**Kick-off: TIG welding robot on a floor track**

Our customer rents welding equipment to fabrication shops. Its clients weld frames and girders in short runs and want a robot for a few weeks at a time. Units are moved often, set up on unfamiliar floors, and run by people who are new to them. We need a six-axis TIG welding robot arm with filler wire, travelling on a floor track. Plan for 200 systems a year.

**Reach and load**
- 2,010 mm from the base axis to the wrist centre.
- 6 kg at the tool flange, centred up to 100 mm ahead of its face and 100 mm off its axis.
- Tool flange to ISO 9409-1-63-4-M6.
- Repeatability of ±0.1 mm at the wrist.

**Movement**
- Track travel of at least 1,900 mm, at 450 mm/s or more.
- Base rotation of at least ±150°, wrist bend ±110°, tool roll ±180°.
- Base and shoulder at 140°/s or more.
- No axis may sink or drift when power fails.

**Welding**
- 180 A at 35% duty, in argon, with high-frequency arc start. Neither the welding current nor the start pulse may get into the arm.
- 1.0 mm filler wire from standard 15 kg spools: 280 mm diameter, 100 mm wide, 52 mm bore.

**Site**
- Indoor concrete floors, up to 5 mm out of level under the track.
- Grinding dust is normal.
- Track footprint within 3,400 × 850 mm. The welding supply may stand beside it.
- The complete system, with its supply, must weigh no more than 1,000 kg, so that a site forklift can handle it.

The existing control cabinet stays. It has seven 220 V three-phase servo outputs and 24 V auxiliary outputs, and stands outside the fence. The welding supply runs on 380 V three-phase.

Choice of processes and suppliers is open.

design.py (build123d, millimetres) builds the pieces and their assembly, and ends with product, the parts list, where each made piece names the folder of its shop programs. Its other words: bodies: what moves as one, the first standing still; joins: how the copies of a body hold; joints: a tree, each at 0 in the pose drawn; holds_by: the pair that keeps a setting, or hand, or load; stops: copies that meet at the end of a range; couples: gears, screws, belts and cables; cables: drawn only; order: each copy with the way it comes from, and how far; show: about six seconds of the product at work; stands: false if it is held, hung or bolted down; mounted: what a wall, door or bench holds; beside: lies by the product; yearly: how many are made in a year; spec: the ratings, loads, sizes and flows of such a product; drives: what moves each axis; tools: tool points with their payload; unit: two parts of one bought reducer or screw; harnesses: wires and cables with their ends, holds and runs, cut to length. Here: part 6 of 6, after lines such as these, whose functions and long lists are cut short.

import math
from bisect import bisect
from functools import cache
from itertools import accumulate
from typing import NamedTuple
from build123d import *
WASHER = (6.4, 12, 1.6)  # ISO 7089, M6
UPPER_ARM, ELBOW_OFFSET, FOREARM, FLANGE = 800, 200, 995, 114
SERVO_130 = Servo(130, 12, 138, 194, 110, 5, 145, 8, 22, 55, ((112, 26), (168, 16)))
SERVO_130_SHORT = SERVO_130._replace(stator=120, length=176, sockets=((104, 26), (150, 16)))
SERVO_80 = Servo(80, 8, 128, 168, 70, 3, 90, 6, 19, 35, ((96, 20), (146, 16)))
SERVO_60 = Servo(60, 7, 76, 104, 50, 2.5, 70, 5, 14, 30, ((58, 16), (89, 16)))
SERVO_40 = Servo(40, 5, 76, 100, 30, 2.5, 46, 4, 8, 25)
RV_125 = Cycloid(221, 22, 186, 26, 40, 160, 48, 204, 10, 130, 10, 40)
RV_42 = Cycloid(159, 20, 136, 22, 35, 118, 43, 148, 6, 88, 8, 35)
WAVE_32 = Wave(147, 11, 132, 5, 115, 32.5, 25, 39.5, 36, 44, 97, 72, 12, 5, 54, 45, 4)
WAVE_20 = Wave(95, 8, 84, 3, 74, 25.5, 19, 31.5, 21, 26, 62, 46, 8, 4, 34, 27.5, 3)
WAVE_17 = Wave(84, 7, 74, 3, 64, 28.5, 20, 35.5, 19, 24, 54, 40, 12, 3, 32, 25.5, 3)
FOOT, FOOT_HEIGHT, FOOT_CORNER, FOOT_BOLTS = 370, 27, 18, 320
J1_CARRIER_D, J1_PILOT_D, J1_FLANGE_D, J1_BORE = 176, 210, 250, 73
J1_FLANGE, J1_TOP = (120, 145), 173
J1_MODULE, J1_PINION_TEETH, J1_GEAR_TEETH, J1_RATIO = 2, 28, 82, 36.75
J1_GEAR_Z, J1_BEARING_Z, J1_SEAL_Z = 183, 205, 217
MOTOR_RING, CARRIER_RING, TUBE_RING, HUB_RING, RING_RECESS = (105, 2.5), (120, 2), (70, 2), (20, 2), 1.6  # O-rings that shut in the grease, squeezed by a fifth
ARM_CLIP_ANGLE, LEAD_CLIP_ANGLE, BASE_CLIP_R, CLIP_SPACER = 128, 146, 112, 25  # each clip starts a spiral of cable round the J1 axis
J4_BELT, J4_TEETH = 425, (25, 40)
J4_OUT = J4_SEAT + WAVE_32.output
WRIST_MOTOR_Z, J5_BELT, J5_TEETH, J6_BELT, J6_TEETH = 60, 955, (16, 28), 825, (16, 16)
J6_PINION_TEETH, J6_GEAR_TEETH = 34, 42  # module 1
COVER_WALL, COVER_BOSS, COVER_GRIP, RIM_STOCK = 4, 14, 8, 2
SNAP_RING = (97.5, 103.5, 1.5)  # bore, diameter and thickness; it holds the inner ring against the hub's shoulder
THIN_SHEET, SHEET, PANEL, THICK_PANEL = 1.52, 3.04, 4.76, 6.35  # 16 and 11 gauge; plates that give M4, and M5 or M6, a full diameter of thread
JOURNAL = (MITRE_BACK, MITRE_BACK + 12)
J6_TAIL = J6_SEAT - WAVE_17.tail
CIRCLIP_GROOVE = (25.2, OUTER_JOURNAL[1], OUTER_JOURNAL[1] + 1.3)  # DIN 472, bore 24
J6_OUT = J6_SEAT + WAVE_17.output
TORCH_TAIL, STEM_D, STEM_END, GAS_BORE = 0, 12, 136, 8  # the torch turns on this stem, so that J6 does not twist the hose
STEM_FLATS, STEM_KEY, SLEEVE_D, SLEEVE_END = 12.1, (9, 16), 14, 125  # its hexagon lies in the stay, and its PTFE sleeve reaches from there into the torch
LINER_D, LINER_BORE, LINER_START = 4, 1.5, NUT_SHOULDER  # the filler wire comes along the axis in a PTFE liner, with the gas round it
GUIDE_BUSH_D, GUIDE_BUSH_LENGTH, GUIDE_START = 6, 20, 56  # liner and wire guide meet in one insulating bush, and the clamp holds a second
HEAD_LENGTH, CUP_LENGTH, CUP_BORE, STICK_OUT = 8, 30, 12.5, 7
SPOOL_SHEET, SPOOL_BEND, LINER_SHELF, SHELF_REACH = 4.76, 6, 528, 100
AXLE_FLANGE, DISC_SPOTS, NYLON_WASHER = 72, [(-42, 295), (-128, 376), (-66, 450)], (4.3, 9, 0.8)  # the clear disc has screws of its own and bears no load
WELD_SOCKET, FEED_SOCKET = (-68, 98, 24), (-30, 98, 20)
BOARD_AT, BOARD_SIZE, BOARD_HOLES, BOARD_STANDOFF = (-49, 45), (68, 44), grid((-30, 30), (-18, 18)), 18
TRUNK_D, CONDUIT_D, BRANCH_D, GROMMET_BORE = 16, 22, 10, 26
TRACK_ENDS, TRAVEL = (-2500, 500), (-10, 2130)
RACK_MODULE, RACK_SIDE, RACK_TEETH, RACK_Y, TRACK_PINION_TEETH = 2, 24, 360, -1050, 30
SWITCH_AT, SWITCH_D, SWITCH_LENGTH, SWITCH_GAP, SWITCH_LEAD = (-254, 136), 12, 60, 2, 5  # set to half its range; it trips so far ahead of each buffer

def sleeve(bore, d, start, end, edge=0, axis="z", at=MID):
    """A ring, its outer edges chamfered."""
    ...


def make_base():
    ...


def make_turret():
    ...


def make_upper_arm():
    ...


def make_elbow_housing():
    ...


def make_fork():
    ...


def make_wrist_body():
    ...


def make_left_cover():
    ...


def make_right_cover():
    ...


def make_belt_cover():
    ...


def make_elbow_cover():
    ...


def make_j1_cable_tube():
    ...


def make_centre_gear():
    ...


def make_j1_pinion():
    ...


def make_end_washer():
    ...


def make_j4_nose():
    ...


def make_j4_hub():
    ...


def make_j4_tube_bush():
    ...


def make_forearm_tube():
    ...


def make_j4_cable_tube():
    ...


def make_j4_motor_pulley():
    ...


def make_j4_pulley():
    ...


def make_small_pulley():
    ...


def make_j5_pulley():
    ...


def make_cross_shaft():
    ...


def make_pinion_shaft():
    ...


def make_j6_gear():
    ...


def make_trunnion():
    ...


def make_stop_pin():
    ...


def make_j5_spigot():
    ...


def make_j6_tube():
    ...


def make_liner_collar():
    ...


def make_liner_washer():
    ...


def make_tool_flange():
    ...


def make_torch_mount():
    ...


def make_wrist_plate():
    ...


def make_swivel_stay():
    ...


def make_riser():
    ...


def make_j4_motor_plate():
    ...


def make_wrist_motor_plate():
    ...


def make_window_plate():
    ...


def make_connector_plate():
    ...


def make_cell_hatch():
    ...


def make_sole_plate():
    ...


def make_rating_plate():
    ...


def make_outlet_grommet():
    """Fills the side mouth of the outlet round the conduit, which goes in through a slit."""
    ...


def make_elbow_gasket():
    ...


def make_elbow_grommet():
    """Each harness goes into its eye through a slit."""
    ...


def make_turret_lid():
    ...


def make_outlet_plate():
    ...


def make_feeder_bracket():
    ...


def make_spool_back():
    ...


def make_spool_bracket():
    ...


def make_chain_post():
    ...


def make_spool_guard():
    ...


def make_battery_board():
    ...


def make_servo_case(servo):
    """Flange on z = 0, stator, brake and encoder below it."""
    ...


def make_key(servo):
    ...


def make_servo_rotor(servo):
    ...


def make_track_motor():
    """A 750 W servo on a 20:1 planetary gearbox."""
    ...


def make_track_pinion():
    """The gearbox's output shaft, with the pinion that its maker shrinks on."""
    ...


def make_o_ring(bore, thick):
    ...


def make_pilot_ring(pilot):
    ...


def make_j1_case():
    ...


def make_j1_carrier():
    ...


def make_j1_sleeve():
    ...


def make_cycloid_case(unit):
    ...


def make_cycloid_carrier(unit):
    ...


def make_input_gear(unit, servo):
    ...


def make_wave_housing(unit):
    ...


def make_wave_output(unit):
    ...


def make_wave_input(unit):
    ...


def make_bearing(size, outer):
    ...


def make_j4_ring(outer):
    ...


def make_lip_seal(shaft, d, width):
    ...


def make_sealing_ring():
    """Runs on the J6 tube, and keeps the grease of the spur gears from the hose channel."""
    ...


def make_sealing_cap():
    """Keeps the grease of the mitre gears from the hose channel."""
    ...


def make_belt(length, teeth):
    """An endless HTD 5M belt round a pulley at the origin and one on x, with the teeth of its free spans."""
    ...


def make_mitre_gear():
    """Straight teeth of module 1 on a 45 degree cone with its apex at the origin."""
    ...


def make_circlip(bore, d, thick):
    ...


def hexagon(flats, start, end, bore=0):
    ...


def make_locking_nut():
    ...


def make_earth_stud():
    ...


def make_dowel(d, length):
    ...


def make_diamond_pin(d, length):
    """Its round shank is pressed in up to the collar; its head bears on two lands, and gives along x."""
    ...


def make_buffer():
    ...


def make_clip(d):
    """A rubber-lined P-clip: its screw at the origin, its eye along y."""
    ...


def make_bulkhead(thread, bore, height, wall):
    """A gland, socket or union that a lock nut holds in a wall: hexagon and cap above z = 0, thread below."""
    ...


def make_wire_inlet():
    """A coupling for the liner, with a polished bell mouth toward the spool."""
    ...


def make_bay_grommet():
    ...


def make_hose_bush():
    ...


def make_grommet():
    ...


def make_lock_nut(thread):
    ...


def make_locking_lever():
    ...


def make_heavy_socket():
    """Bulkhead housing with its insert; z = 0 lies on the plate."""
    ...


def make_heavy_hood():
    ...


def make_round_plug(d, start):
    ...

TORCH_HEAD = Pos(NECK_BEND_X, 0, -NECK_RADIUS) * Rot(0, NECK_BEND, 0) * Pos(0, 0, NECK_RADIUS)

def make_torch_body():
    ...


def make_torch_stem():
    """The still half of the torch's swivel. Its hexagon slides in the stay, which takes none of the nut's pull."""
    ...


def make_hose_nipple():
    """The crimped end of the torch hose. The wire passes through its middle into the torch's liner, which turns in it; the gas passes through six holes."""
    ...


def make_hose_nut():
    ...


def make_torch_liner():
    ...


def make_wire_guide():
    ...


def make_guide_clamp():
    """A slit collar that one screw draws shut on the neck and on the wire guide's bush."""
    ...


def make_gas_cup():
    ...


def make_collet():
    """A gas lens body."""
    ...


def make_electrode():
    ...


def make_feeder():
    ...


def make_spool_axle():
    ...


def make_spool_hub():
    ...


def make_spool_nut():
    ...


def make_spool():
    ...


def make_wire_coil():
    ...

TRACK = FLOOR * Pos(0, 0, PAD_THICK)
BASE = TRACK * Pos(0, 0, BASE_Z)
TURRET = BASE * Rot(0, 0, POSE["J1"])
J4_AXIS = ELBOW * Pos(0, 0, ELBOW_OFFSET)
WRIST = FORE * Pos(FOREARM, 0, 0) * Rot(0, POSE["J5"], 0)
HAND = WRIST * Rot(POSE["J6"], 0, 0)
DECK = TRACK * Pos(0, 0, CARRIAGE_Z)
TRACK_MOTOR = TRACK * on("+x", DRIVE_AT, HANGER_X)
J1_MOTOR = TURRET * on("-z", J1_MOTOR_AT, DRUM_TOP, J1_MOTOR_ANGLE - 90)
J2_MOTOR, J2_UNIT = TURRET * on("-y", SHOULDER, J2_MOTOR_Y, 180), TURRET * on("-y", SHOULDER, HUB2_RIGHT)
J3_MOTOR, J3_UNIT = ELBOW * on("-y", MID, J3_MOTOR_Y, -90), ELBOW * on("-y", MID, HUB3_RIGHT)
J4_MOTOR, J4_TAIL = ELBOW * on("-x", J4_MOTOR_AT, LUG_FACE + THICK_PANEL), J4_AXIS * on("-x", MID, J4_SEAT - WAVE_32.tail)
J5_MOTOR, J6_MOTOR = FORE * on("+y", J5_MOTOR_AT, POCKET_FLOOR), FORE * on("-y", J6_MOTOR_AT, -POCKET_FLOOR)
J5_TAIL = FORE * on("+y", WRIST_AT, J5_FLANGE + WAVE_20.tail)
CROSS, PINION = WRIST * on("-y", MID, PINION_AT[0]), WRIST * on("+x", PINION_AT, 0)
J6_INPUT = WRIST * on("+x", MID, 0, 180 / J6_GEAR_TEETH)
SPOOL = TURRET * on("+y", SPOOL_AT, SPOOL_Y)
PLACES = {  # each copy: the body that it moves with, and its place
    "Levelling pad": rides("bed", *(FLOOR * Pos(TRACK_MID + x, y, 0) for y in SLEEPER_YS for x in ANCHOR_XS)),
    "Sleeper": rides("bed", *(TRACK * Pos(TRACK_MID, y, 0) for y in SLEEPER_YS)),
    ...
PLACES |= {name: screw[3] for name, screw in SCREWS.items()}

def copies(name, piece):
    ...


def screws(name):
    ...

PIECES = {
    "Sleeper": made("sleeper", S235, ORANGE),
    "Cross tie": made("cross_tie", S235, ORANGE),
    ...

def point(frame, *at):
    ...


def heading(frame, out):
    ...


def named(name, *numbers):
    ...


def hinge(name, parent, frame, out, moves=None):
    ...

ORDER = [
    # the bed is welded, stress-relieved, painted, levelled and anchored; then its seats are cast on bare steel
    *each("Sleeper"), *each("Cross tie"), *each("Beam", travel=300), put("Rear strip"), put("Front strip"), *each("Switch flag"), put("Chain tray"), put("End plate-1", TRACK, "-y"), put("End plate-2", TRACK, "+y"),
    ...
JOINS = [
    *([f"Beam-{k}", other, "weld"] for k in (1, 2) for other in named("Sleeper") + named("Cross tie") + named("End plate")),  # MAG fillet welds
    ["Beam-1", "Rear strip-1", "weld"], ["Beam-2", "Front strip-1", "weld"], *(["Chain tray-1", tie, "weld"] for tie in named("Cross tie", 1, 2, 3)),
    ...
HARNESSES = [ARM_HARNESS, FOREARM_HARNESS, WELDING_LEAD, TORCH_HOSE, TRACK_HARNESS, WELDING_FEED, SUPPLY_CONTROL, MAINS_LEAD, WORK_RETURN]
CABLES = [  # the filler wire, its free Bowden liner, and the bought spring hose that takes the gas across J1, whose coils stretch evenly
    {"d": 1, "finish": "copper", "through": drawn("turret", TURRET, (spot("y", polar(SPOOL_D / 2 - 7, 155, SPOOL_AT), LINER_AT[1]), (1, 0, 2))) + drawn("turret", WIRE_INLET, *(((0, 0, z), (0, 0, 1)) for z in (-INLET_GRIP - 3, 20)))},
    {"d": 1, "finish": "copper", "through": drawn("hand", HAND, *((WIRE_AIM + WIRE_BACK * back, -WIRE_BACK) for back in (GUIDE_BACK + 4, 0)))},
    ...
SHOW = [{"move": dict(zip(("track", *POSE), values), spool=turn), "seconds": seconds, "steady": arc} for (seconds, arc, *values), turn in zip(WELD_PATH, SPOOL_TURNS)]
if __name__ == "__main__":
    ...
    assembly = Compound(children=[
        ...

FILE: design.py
        *copies("Switch nut", make_lock_nut(SWITCH_D)),  # Switch nut
        *copies("Track motor", make_track_motor()),  # Track motor
        *copies("Track pinion", make_track_pinion()),  # Track pinion
        *copies("Riser", make_riser()),  # Riser
        *copies("Base dowel", make_dowel(12, 40)),  # Base dowel
        *copies("Diamond pin", make_diamond_pin(12, 40)),  # Diamond pin
        *copies("Chain post", make_chain_post()),  # Chain post
        *copies("Locking nut", make_locking_nut()),  # Locking nut
        *copies("Earth stud", make_earth_stud()),  # Earth stud
        *copies("Base", make_base()),  # Base
        *copies("Sole plate", make_sole_plate()),  # Sole plate
        *copies("Rating plate", make_rating_plate()),  # Rating plate
        *copies("J1 cable tube", make_j1_cable_tube()),  # J1 cable tube
        *copies("Connector plate", make_connector_plate()),  # Connector plate
        *copies("Cell hatch", make_cell_hatch()),  # Cell hatch
        *copies("Heavy socket", make_heavy_socket()),  # Heavy socket
        *copies("Heavy hood", make_heavy_hood()),  # Heavy hood
        *copies("Locking lever", make_locking_lever()),  # Locking lever
        *copies("Weld socket", make_bulkhead(WELD_SOCKET[2], 0, 14, PANEL)),  # Weld socket
        *copies("Weld socket nut", make_lock_nut(WELD_SOCKET[2])),  # Weld socket nut
        *copies("Weld plug", make_round_plug(WELD_SOCKET[2], 14)),  # Weld plug
        *copies("Feeder socket", make_bulkhead(FEED_SOCKET[2], 0, 16, PANEL)),  # Feeder socket
        *copies("Feeder socket nut", make_lock_nut(FEED_SOCKET[2])),  # Feeder socket nut
        *copies("Standoff", sleeve(3, 4.2, 0, BOARD_STANDOFF)),  # Standoff
        *copies("Battery board", make_battery_board()),  # Battery board
        *copies("Clip spacer", sleeve(6.4, 14, 0, CLIP_SPACER)),  # Clip spacer
        *copies("Clip pillar", hexagon(10, 0, CLIP_SPACER, 6)),  # Clip pillar
        *copies("Trunk clip", make_clip(TRUNK_D)),  # Trunk clip
        *copies("Branch clip", make_clip(BRANCH_D)),  # Branch clip
        *copies("Conduit clip", make_clip(CONDUIT_D)),  # Conduit clip
        *copies("J1 carrier", make_j1_carrier()),  # J1 carrier
        *copies("J1 case", make_j1_case()),  # J1 case
        *copies("J1 sleeve", make_j1_sleeve()),  # J1 sleeve
        *copies("J1 O ring", make_pilot_ring(J1_PILOT_D)),  # J1 O ring
        *copies("Motor O ring", make_o_ring(*MOTOR_RING)),  # Motor O ring
        *copies("Carrier O ring", make_o_ring(*CARRIER_RING)),  # Carrier O ring
        *copies("Tube O ring", make_o_ring(*TUBE_RING)),  # Tube O ring
        *copies("J1 seal", make_lip_seal(70, 85, 8)),  # J1 seal
        *copies("Centre gear", make_centre_gear()),  # Centre gear
        *copies("J1 pinion", make_j1_pinion()),  # J1 pinion
        *copies("End washer", make_end_washer()),  # End washer
        *copies("Large outer ring", make_bearing("6816", outer=True)),  # Large outer ring
        *copies("Large inner ring", make_bearing("6816", outer=False)),  # Large inner ring
        *copies("Turret", make_turret()),  # Turret
        *copies("Turret lid", make_turret_lid()),  # Turret lid
        *copies("Outlet plate", make_outlet_plate()),  # Outlet plate
        *copies("Lead grommet", make_grommet()),  # Lead grommet
        *copies("Bay grommet", make_bay_grommet()),  # Bay grommet
        *copies("Outlet grommet", make_outlet_grommet()),  # Outlet grommet
        *copies("Union", make_bulkhead(14, 6, 20, SPOOL_SHEET)),  # Union
        *copies("Union nut", make_lock_nut(14)),  # Union nut
        *copies("Liner collar", make_liner_collar()),  # Liner collar
        *copies("Liner washer", make_liner_washer()),  # Liner washer
        *copies("Wire inlet", make_wire_inlet()),  # Wire inlet
        *copies("J1 motor", make_servo_case(SERVO_130_SHORT)),  # J1 motor
        *copies("J2 motor", make_servo_case(SERVO_130)),  # J2 motor
        *copies("J1 rotor", make_servo_rotor(SERVO_130_SHORT)),  # J1 rotor
        *copies("J2 rotor", make_servo_rotor(SERVO_130)),  # J2 rotor
        *copies("Main key", make_key(SERVO_130)),  # Main key
        *copies("Stop pin", make_stop_pin()),  # Stop pin
        *copies("Buffer", make_buffer()),  # Buffer
        *copies("J2 case", make_cycloid_case(RV_125)),  # J2 case
        *copies("J2 carrier", make_cycloid_carrier(RV_125)),  # J2 carrier
        *copies("J2 input gear", make_input_gear(RV_125, SERVO_130)),  # J2 input gear
        *copies("J2 O ring", make_pilot_ring(RV_125.pilot)),  # J2 O ring
        *copies("J2 seal", make_lip_seal(RV_125.sleeve, 62, 8)),  # J2 seal
        *copies("Upper arm", make_upper_arm()),  # Upper arm
        *copies("Hub O ring", make_o_ring(*HUB_RING)),  # Hub O ring
        *copies("J3 case", make_cycloid_case(RV_42)),  # J3 case
        *copies("J3 carrier", make_cycloid_carrier(RV_42)),  # J3 carrier
        *copies("J3 input gear", make_input_gear(RV_42, SERVO_80)),  # J3 input gear
        *copies("J3 O ring", make_pilot_ring(RV_42.pilot)),  # J3 O ring
        *copies("J3 seal", make_lip_seal(RV_42.sleeve, 50, 7)),  # J3 seal
        *copies("J3 motor", make_servo_case(SERVO_80)),  # J3 motor
        *copies("J3 rotor", make_servo_rotor(SERVO_80)),  # J3 rotor
        *copies("J3 key", make_key(SERVO_80)),  # J3 key
        *copies("Elbow housing", make_elbow_housing()),  # Elbow housing
        *copies("Belt cover", make_belt_cover()),  # Belt cover
        *copies("Elbow cover", make_elbow_cover()),  # Elbow cover
        *copies("Elbow gasket", make_elbow_gasket()),  # Elbow gasket
        *copies("Elbow grommet", make_elbow_grommet()),  # Elbow grommet
        *copies("Conduit gland", make_bulkhead(32, CONDUIT_D, 22, COVER_WALL)),  # Conduit gland
        *copies("Conduit gland nut", make_lock_nut(32)),  # Conduit gland nut
        *copies("J4 motor", make_servo_case(SERVO_60)),  # J4 motor
        *copies("J4 rotor", make_servo_rotor(SERVO_60)),  # J4 rotor
        *copies("J4 motor plate", make_j4_motor_plate()),  # J4 motor plate
        *copies("J4 motor pulley", make_j4_motor_pulley()),  # J4 motor pulley
        *copies("J4 belt", make_belt(J4_BELT, J4_TEETH)),  # J4 belt
        *copies("J4 pulley", make_j4_pulley()),  # J4 pulley
        *copies("J4 unit", make_wave_housing(WAVE_32)),  # J4 unit
        *copies("J4 wave generator", make_wave_input(WAVE_32)),  # J4 wave generator
        *copies("J4 output", make_wave_output(WAVE_32)),  # J4 output
        *copies("J4 nose", make_j4_nose()),  # J4 nose
        *copies("J4 outer ring", make_j4_ring(outer=True)),  # J4 outer ring
        *copies("J4 inner ring", make_j4_ring(outer=False)),  # J4 inner ring
        *copies("J4 cable tube", make_j4_cable_tube()),  # J4 cable tube
        *copies("J4 hub", make_j4_hub()),  # J4 hub
        *copies("J4 snap ring", make_circlip(*SNAP_RING)),  # J4 snap ring
        *copies("J4 tube bush", make_j4_tube_bush()),  # J4 tube bush
        *copies("Forearm tube", make_forearm_tube()),  # Forearm tube
        *copies("Fork", make_fork()),  # Fork
        *copies("Hose bush", make_hose_bush()),  # Hose bush
        *copies("Left cover", make_left_cover()),  # Left cover
        *copies("Right cover", make_right_cover()),  # Right cover
        *copies("Wrist motor", make_servo_case(SERVO_40)),  # Wrist motor
        *copies("Wrist rotor", make_servo_rotor(SERVO_40)),  # Wrist rotor
        *copies("Wrist motor plate", make_wrist_motor_plate()),  # Wrist motor plate
        *copies("Window plate", make_window_plate()),  # Window plate
        *copies("Small pulley", make_small_pulley()),  # Small pulley
        *copies("J5 belt", make_belt(J5_BELT, J5_TEETH)),  # J5 belt
        *copies("J6 belt", make_belt(J6_BELT, J6_TEETH)),  # J6 belt
        *copies("J5 pulley", make_j5_pulley()),  # J5 pulley
        *copies("J5 unit", make_wave_housing(WAVE_20)),  # J5 unit
        *copies("J5 wave generator", make_wave_input(WAVE_20)),  # J5 wave generator
        *copies("J5 output", make_wave_output(WAVE_20)),  # J5 output
        *copies("Wrist body", make_wrist_body()),  # Wrist body
        *copies("J5 spigot", make_j5_spigot()),  # J5 spigot
        *copies("Sealing cap", make_sealing_cap()),  # Sealing cap
        *copies("Swivel stay", make_swivel_stay()),  # Swivel stay
        *copies("J6 seal", make_sealing_ring()),  # J6 seal
        *copies("Trunnion", make_trunnion()),  # Trunnion
        *copies("Circlip", make_circlip(20, CIRCLIP_GROOVE[0], 1.2)),  # Circlip
        *copies("Small outer ring", make_bearing("6901", outer=True)),  # Small outer ring
        *copies("Small inner ring", make_bearing("6901", outer=False)),  # Small inner ring
        *copies("Cross shaft", make_cross_shaft()),  # Cross shaft
        *copies("Pinion shaft", make_pinion_shaft()),  # Pinion shaft
        *copies("Mitre gear", make_mitre_gear()),  # Mitre gear
        *copies("J6 gear", make_j6_gear()),  # J6 gear
        *copies("Wrist plate", make_wrist_plate()),  # Wrist plate
        *copies("J6 unit", make_wave_housing(WAVE_17)),  # J6 unit
        *copies("J6 wave generator", make_wave_input(WAVE_17)),  # J6 wave generator
        *copies("J6 output", make_wave_output(WAVE_17)),  # J6 output
        *copies("Tool flange", make_tool_flange()),  # Tool flange
        *copies("J6 tube", make_j6_tube()),  # J6 tube
        *copies("Flange dowel", make_dowel(6, 16)),  # Flange dowel
        *copies("Torch mount", make_torch_mount()),  # Torch mount
        *copies("Torch body", make_torch_body()),  # Torch body
        *copies("Wire guide", make_wire_guide()),  # Wire guide
        *copies("Guide clamp", make_guide_clamp()),  # Guide clamp
        *copies("Torch stem", make_torch_stem()),  # Torch stem
        *copies("Stem sleeve", sleeve(STEM_D, SLEEVE_D, STEM_KEY[1], SLEEVE_END, 0.3, "x")),  # Stem sleeve
        *copies("Torch liner", make_torch_liner()),  # Torch liner
        *copies("Guide bush", sleeve(LINER_D, GUIDE_BUSH_D, -GUIDE_BUSH_LENGTH / 2, GUIDE_BUSH_LENGTH / 2)),  # Guide bush
        *copies("Hose nipple", make_hose_nipple()),  # Hose nipple
        *copies("Hose nut", make_hose_nut()),  # Hose nut
        *copies("Collet", make_collet()),  # Collet
        *copies("Electrode", make_electrode()),  # Electrode
        *copies("Gas cup", make_gas_cup()),  # Gas cup
        *copies("Feeder bracket", make_feeder_bracket()),  # Feeder bracket
        *copies("Feeder", make_feeder()),  # Feeder
        *copies("Spool bracket", make_spool_bracket()),  # Spool bracket
        *copies("Spool back", make_spool_back()),  # Spool back
        *copies("Disc washer", sleeve(*NYLON_WASHER[:2], 0, NYLON_WASHER[2])),  # Disc washer
        *copies("Spool axle", make_spool_axle()),  # Spool axle
        *copies("Spool hub", make_spool_hub()),  # Spool hub
        *copies("Spool nut", make_spool_nut()),  # Spool nut
        *copies("Spool", make_spool()),  # Spool
        *copies("Wire coil", make_wire_coil()),  # Wire coil
        *copies("Spool guard", make_spool_guard()),  # Spool guard
        *copies("Washer", sleeve(*WASHER[:2], 0, WASHER[2])),  # Washer
        *screws("Rail screw"),  # Rail screw
        *screws("Rack screw"),  # Rack screw
        *screws("Stop screw"),  # Stop screw
        *screws("Levelling screw"),  # Levelling screw

        *screws("Chain screw"),  # Chain screw
        *screws("Block screw"),  # Block screw
        *screws("Hanger screw"),  # Hanger screw
        *screws("Gearbox screw"),  # Gearbox screw
        *screws("Riser screw"),  # Riser screw
        *screws("Post screw"),  # Post screw
        *screws("Base screw"),  # Base screw
        *screws("Plate screw"),  # Plate screw
        *screws("Sole screw"),  # Sole screw
        *screws("Hatch screw"),  # Hatch screw
        *screws("Socket screw"),  # Socket screw
        *screws("Board screw"),  # Board screw
        *screws("Spacer screw"),  # Spacer screw
        *screws("Clip screw"),  # Clip screw
        *screws("Pillar screw"),  # Pillar screw
        *screws("J1 tube screw"),  # J1 tube screw
        *screws("J1 carrier screw"),  # J1 carrier screw
        *screws("J1 case screw"),  # J1 case screw
        *screws("Centre gear screw"),  # Centre gear screw
        *screws("J1 end screw"),  # J1 end screw
        *screws("J2 end screw"),  # J2 end screw
        *screws("J3 end screw"),  # J3 end screw
        *screws("J1 motor screw"),  # J1 motor screw
        *screws("J2 motor screw"),  # J2 motor screw
        *screws("J3 motor screw"),  # J3 motor screw
        *screws("Grease plug"),  # Grease plug
        *screws("Drain plug"),  # Drain plug
        *screws("Wrist plug"),  # Wrist plug
        *screws("Lid screw"),  # Lid screw
        *screws("Outlet screw"),  # Outlet screw
        *screws("J2 case screw"),  # J2 case screw
        *screws("J2 output screw"),  # J2 output screw
        *screws("J3 case screw"),  # J3 case screw
        *screws("J3 output screw"),  # J3 output screw
        *screws("J4 motor screw"),  # J4 motor screw
        *screws("J4 plate screw"),  # J4 plate screw
        *screws("J4 set screw"),  # J4 set screw
        *screws("J4 pulley screw"),  # J4 pulley screw
        *screws("J4 case screw"),  # J4 case screw
        *screws("J4 output screw"),  # J4 output screw
        *screws("J4 tube screw"),  # J4 tube screw
        *screws("Hub screw"),  # Hub screw
        *screws("Fork screw"),  # Fork screw
        *screws("Cheek plug"),  # Cheek plug
        *screws("Belt cover screw"),  # Belt cover screw
        *screws("Elbow cover screw"),  # Elbow cover screw
        *screws("Fork cover screw"),  # Fork cover screw
        *screws("Wrist motor screw"),  # Wrist motor screw
        *screws("Wrist tension screw"),  # Wrist tension screw
        *screws("Window screw"),  # Window screw
        *screws("Pulley set screw"),  # Pulley set screw
        *screws("Mitre set screw"),  # Mitre set screw
        *screws("J5 case screw"),  # J5 case screw
        *screws("J5 pulley screw"),  # J5 pulley screw
        *screws("J5 output screw"),  # J5 output screw
        *screws("Trunnion screw"),  # Trunnion screw
        *screws("J6 gear screw"),  # J6 gear screw
        *screws("Wrist plate screw"),  # Wrist plate screw
        *screws("J6 case screw"),  # J6 case screw
        *screws("J6 output screw"),  # J6 output screw
        *screws("Mount screw"),  # Mount screw
        *screws("Torch screw"),  # Torch screw
        *screws("Stay screw"),  # Stay screw
        *screws("Guide screw"),  # Guide screw
        *screws("Feeder bracket screw"),  # Feeder bracket screw
        *screws("Feeder screw"),  # Feeder screw
        *screws("Spool bracket screw"),  # Spool bracket screw
        *screws("Axle screw"),  # Axle screw
        *screws("Disc screw"),  # Disc screw
        *screws("Guard screw"),  # Guard screw
    ])

product = {
    "name": "Six-axis TIG welding robot on a floor track",
    "yearly": 200,
    "pieces": PIECES,
    "bodies": {body: [f"{name}-{k + 1}" for name, places in PLACES.items() for k, (own, _) in enumerate(places) if own == body]
               for body in dict.fromkeys(body for places in PLACES.values() for body, _ in places)},
    "joins": JOINS,
    "joints": [
        {"name": "track", "type": "slide", "on": "bed", "moves": "carriage", "at": point(DECK, 0, 0, 0), "axis": heading(TRACK, "-y"), "range": list(TRAVEL)},
        hinge("J1", "carriage", BASE * Pos(0, 0, J1_FLANGE[0]), "+z", "turret"),
        hinge("J2", "turret", J2_UNIT, "-z", "upper arm"),
        hinge("J3", "upper arm", J3_UNIT, "-z", "elbow"),
        hinge("J4", "elbow", J4_AXIS * Pos(J4_OUT, 0, 0), "+x", "forearm"),
        hinge("J5", "forearm", WRIST, "+y", "wrist"),
        hinge("J6", "wrist", WRIST * Pos(J6_OUT, 0, 0), "+x", "hand"),
        hinge("track pinion", "carriage", TRACK_MOTOR, "+z"),
        hinge("J1 input", "turret", TURRET * Pos(0, 0, J1_GEAR_Z), "+z"), hinge("J1 rotor", "turret", J1_MOTOR, "-z"),
        hinge("J2 rotor", "turret", J2_MOTOR, "-z"), hinge("J3 rotor", "elbow", J3_MOTOR, "-z"),
        hinge("J4 input", "elbow", J4_TAIL, "-z"), hinge("J4 rotor", "elbow", J4_MOTOR, "-z"),
        hinge("J5 input", "forearm", J5_TAIL, "+z"), hinge("J5 rotor", "forearm", J5_MOTOR, "+z"),
        hinge("J6 input", "wrist", J6_INPUT * Pos(0, 0, J6_TAIL), "+z"), hinge("pinion shaft", "wrist", PINION * Pos(0, 0, JOURNAL[0]), "+z"),
        hinge("cross shaft", "wrist", CROSS * Pos(0, 0, JOURNAL[0]), "+z"), hinge("J6 rotor", "forearm", J6_MOTOR, "+z"),
        hinge("spool", "turret", SPOOL, "+z") | {"holds_by": ["Spool axle-1", "Spool hub-1"]},  # the wire draws it round against the hub's brake
    ],
    "stops": [{"joint": "track", "at": end, "between": ["Carriage-1", buffer]} for end, buffer in zip(TRAVEL, named("End buffer"))],
    "couples": [
        {"follows": "track pinion", "drive": "track", "ratio": -360 / (math.pi * RACK_MODULE * TRACK_PINION_TEETH), "between": ["Track pinion-1", "Rack-1"]},
        {"follows": "J1 input", "drive": "J1", "ratio": J1_RATIO, "between": ["J1 sleeve-1", "J1 carrier-1"], "unit": True},
        {"follows": "J1 rotor", "drive": "J1 input", "ratio": -J1_GEAR_TEETH / J1_PINION_TEETH, "between": ["J1 pinion-1", "Centre gear-1"]},
        {"follows": "J2 rotor", "drive": "J2", "ratio": 121, "between": ["J2 input gear-1", "J2 carrier-1"], "unit": True},
        {"follows": "J3 rotor", "drive": "J3", "ratio": -126, "between": ["J3 input gear-1", "J3 carrier-1"], "unit": True},
        *({"follows": f"{j} input", "drive": j, "ratio": -50, "between": [f"{j} wave generator-1", f"{j} output-1"], "unit": True} for j in ("J4", "J5", "J6")),
        {"follows": "J4 rotor", "drive": "J4 input", "between": ["J4 motor pulley-1", "J4 pulley-1"], "belt": "J4 belt-1"},
        {"follows": "J5 rotor", "drive": "J5 input", "between": ["Small pulley-1", "J5 pulley-1"], "belt": "J5 belt-1"},
        {"follows": "pinion shaft", "drive": "J6 input", "ratio": -J6_GEAR_TEETH / J6_PINION_TEETH, "between": ["Pinion shaft-1", "J6 gear-1"]},
        {"follows": "cross shaft", "drive": "pinion shaft", "ratio": -1, "between": ["Mitre gear-1", "Mitre gear-2"]},
        {"follows": "J6 rotor", "drive": "cross shaft", "between": ["Small pulley-2", "Small pulley-3"], "belt": "J6 belt-1"},  # it also turns one to one with J5
    ],
    "drives": [  # motor torque x ratio x efficiency; a peak is the lesser of the motor's and the reducer's
        {"joint": "track", "by": ["Track motor-1", "Track pinion-1"], "rated": 1400, "peak": 4000, "speed": 500, "brake": True},
        {"joint": "J1", "by": ["J1 motor-1", "J1 rotor-1"], "rated": 715, "peak": 1790, "speed": 165, "brake": True},
        {"joint": "J2", "by": ["J2 motor-1", "J2 rotor-1"], "rated": 1180, "peak": 2950, "speed": 165, "brake": True},
        {"joint": "J3", "by": ["J3 motor-1", "J3 rotor-1"], "rated": 340, "peak": 1020, "speed": 170, "brake": True},
        {"joint": "J4", "by": ["J4 motor-1", "J4 rotor-1"], "rated": 35, "peak": 105, "speed": 330, "brake": True},
        {"joint": "J5", "by": ["Wrist motor-1", "Wrist rotor-1"], "rated": 19, "peak": 56, "speed": 340, "brake": True},
        {"joint": "J6", "by": ["Wrist motor-2", "Wrist rotor-2"], "rated": 12, "peak": 34, "speed": 520, "brake": True, "with": "J5"},
    ],
    "tools": [{"on": "Tool flange-1", "at": point(HAND, FLANGE, 0, 0), "payload_kg": 6}],
    "harnesses": HARNESSES,
    "cables": CABLES,
    "order": ORDER,
    "show": SHOW,
    "stands": False,
    "mounted": named("Levelling pad") + named("Anchor screw") + ["Work-1"],  # the work lies on the floor by its weight
    "beside": ["Supply case-1", "Supply top-1"],
    "spec": {"grams": 880000,  # arm 285 kg; track and carriage 530 kg, spool, feeder and torch 25 kg and supply 40 kg are estimates
             "mates": [["Tool flange-1", "PCD 63"], ["Base-1", f"holes {FOOT_BOLTS}"]],
             "flows": [{"of": "argon", "bar": 0.2, "in": point(WRIST, TORCH_TAIL + 4, 0, (GAS_BORE + LINER_D) / 4), "out": point(HAND * TORCH_HEAD, HEAD_LENGTH + CUP_LENGTH - 2, 0, 2.7), "bore": 1.2}]},
}
